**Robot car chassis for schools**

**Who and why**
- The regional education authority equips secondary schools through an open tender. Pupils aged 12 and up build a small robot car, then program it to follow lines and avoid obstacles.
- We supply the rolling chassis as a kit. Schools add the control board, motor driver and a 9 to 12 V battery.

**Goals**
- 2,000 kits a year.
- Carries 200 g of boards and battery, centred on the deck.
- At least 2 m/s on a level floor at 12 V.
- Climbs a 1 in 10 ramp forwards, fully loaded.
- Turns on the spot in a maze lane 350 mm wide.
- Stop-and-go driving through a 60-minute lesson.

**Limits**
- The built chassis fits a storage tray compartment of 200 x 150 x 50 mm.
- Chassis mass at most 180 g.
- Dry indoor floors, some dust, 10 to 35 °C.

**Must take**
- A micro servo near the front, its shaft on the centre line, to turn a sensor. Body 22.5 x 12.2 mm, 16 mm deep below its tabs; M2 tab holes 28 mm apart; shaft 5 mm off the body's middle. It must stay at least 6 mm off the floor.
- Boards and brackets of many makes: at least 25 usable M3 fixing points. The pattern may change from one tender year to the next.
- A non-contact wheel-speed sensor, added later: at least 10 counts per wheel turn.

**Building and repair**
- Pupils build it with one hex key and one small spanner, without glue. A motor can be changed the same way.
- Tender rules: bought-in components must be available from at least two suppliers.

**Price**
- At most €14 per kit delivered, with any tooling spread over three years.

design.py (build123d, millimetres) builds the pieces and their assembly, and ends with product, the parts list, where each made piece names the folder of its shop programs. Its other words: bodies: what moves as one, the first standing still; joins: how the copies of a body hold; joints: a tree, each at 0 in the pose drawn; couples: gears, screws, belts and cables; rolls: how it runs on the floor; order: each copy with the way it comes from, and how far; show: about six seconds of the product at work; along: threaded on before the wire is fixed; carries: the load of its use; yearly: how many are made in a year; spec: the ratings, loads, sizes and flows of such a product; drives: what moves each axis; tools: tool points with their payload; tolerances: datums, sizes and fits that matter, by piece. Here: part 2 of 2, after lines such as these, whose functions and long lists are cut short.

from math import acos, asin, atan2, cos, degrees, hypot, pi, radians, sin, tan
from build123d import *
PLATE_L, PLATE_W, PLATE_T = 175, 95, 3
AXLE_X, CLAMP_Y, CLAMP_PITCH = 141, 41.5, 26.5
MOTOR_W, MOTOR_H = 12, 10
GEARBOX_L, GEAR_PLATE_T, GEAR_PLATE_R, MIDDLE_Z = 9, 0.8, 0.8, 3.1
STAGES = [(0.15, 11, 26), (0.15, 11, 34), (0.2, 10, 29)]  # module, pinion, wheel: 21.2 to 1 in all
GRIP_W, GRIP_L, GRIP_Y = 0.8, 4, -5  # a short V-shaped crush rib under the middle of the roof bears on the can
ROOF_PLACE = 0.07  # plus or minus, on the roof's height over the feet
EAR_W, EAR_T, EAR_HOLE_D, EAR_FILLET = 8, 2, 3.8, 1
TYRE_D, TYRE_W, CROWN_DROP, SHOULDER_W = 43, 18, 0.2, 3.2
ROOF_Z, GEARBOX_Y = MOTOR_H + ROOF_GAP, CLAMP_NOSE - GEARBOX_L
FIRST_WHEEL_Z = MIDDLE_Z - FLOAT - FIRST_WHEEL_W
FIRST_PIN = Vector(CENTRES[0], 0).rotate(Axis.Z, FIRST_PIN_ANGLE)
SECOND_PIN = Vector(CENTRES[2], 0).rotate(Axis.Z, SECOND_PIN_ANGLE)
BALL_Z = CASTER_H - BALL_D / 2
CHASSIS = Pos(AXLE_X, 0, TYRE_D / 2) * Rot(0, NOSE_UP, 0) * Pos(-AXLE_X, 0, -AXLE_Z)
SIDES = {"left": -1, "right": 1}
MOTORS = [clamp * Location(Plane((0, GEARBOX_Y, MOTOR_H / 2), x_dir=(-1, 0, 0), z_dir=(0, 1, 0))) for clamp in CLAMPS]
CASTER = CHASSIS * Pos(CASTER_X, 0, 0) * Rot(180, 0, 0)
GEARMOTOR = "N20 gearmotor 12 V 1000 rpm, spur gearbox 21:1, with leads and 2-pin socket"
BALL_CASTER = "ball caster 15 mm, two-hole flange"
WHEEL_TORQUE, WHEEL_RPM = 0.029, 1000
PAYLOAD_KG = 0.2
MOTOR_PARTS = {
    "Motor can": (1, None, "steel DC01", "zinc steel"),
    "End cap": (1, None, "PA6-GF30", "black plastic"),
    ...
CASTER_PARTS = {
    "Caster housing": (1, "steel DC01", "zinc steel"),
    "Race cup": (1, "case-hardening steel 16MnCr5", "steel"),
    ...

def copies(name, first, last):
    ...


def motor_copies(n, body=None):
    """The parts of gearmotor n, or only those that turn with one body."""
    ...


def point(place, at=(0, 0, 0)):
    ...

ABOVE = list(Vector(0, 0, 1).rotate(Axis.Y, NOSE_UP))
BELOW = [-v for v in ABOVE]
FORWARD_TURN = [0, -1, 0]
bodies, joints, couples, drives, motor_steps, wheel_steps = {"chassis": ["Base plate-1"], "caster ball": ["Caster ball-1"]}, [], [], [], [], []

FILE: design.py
for n, ((side, y), motor) in enumerate(zip(SIDES.items(), MOTORS), 1):
    for body, at in (("wheel", (0, 0, GEARBOX_L)), ("second gear", SECOND_PIN + (0, 0, MIDDLE_Z)), ("first gear", FIRST_PIN + (0, 0, FIRST_WHEEL_Z)), ("rotor", (0, 0, 0))):
        bodies[f"{side} {body}"] = motor_copies(n, body)
        joints.append({"name": f"{side} {body}", "type": "hinge", "on": "chassis", "moves": f"{side} {body}", "at": point(motor, at), "axis": FORWARD_TURN})
    bodies[f"{side} wheel"] += [f"Wheel hub-{n}", f"Tyre-{n}"]
    train = [("rotor", "Motor pinion"), ("first gear", "First gear"), ("second gear", "Second gear"), ("wheel", "Output gear")]
    for (fast, pinion), (slow, wheel), (_, pinion_teeth, wheel_teeth) in list(zip(train, train[1:], STAGES))[::-1]:
        couples.append({"follows": f"{side} {fast}", "drive": f"{side} {slow}", "ratio": -wheel_teeth / pinion_teeth, "between": [f"{pinion}-{n}", f"{wheel}-{n}"]})
    drives.append({"joint": f"{side} wheel", "by": [f"Motor can-{n}", f"Rotor core-{n}"], "rated": WHEEL_TORQUE, "peak": WHEEL_TORQUE, "speed": WHEEL_RPM * 6, "brake": False})
    motor_steps += [{"group": f"{side} motor", "steps": [{"put": [f"Motor clamp-{n}"]}, {"put": motor_copies(n), "from": BELOW, "travel": 20}]},
                    {"put": [f"@{side} motor"], "from": ABOVE, "travel": 20}]
    wheel_steps += [{"group": f"{side} wheel", "steps": [{"put": [f"Wheel hub-{n}"]}, {"put": [f"Tyre-{n}"], "from": [0, y, 0], "travel": 25}]},
                    {"put": [f"@{side} wheel"], "from": [0, y, 0], "travel": 25}]
joints.append({"name": "caster", "type": "ball", "on": "chassis", "moves": "caster ball", "at": point(CASTER, (0, 0, BALL_Z)), "axis": FORWARD_TURN, "slack": True})

product = {
    "name": "Two-wheel robot car chassis",
    "yearly": 2000,
    "pieces": {
        "Base plate": {"folder": "base_plate", "material": "PETG", "finish": "black plastic"},
        "Motor clamp": {"folder": "motor_clamp", "material": "ABS", "finish": "#1558c8 plastic"},
        "Servo clamp": {"folder": "servo_clamp", "material": "ABS", "finish": "#1558c8 plastic"},
        "Wheel hub": {"folder": "wheel_hub", "material": "ABS", "finish": "white plastic"},
        "Tyre": {"folder": "tyre", "material": "rubber NR", "finish": "black rubber"},
        "Screw": {"bought": "ISO7380 M3x10", "finish": "blackened steel"},
        "Nut": {"bought": "ISO4032 M3", "finish": "zinc steel"},
        **{name: {"bought": GEARMOTOR, "material": material, "finish": finish} for name, (_, _, material, finish) in MOTOR_PARTS.items()},
        **{name: {"bought": BALL_CASTER, "material": material, "finish": finish} for name, (_, material, finish) in CASTER_PARTS.items()},
    },
    "bodies": bodies,
    "joins": [[f"Wheel hub-{n}", f"Output shaft-{n}", "press"] for n in (1, 2)],
    # The roof's height over the feet sets the clamp's grip
    "tolerances": {"Motor clamp": {"datums": [[CLAMP_PITCH / 2, EAR_W / 2 - 1, 0]], "features": [{"at": [MOTOR_W / 4, GRIP_Y, ROOF_Z], "place": ROOF_PLACE}]}},
    "joints": joints,
    "couples": couples,
    # Supply: one motor rail from the buyer's battery, 9 to 12 V, through the buyer's 1 A slow fuse, switch and dual H-bridge, one
    # channel to each motor's two solder tags. Each motor comes with its leads and socket; the kit is sold without boards, sensors or battery.
    # The H-bridge is to limit each channel to 0.5 A, to keep it under 0.2 A rms, and to cut a jammed motor within three seconds:
    # the winding's mean loss is then 1 W at most, which an N20 sheds.
    "drives": drives,
    "rolls": {"along": [-1, 0, 0], "wheels": [["left wheel", "Tyre-1"], ["right wheel", "Tyre-2"], ["caster.turn", "Caster ball-1"]]},
    "tools": [{"on": "Base plate-1", "at": point(CHASSIS, (PLATE_L / 2, 0, PLATE_T)), "payload_kg": PAYLOAD_KG}],
    "carries": [{"on": ["Base plate-1"], "newtons": round(PAYLOAD_KG * 9.81, 1)}],
    "order": [
        {"put": ["Base plate-1"]},
        {"put": [copy for name, (count, *_) in CASTER_PARTS.items() for copy in copies(name, 1, count)], "from": BELOW, "travel": 25},
        {"put": copies("Screw", 5, 6), "from": ABOVE, "travel": 25},
        {"put": copies("Nut", 5, 6), "from": BELOW, "travel": 15},
        *motor_steps,
        {"put": copies("Screw", 1, 4), "from": ABOVE, "travel": 25},
        {"put": copies("Nut", 1, 4), "from": BELOW, "travel": 15},
        *wheel_steps,
        {"put": ["Servo clamp-1"], "from": ABOVE, "travel": 25},
        {"put": copies("Screw", 7, 8), "from": ABOVE, "travel": 25},
        {"put": copies("Nut", 7, 8), "from": BELOW, "travel": 15},
    ],
    "show": [
        {"move": {"roll": 150}, "seconds": 2},
        {"move": {"roll": -100}, "seconds": 2.5},
        {"move": {"roll": 0}, "seconds": 1.5},
    ],
    "spec": {"grams": 162, "volts": 12, "size": [PLATE_L, 135, TYRE_D]},
}
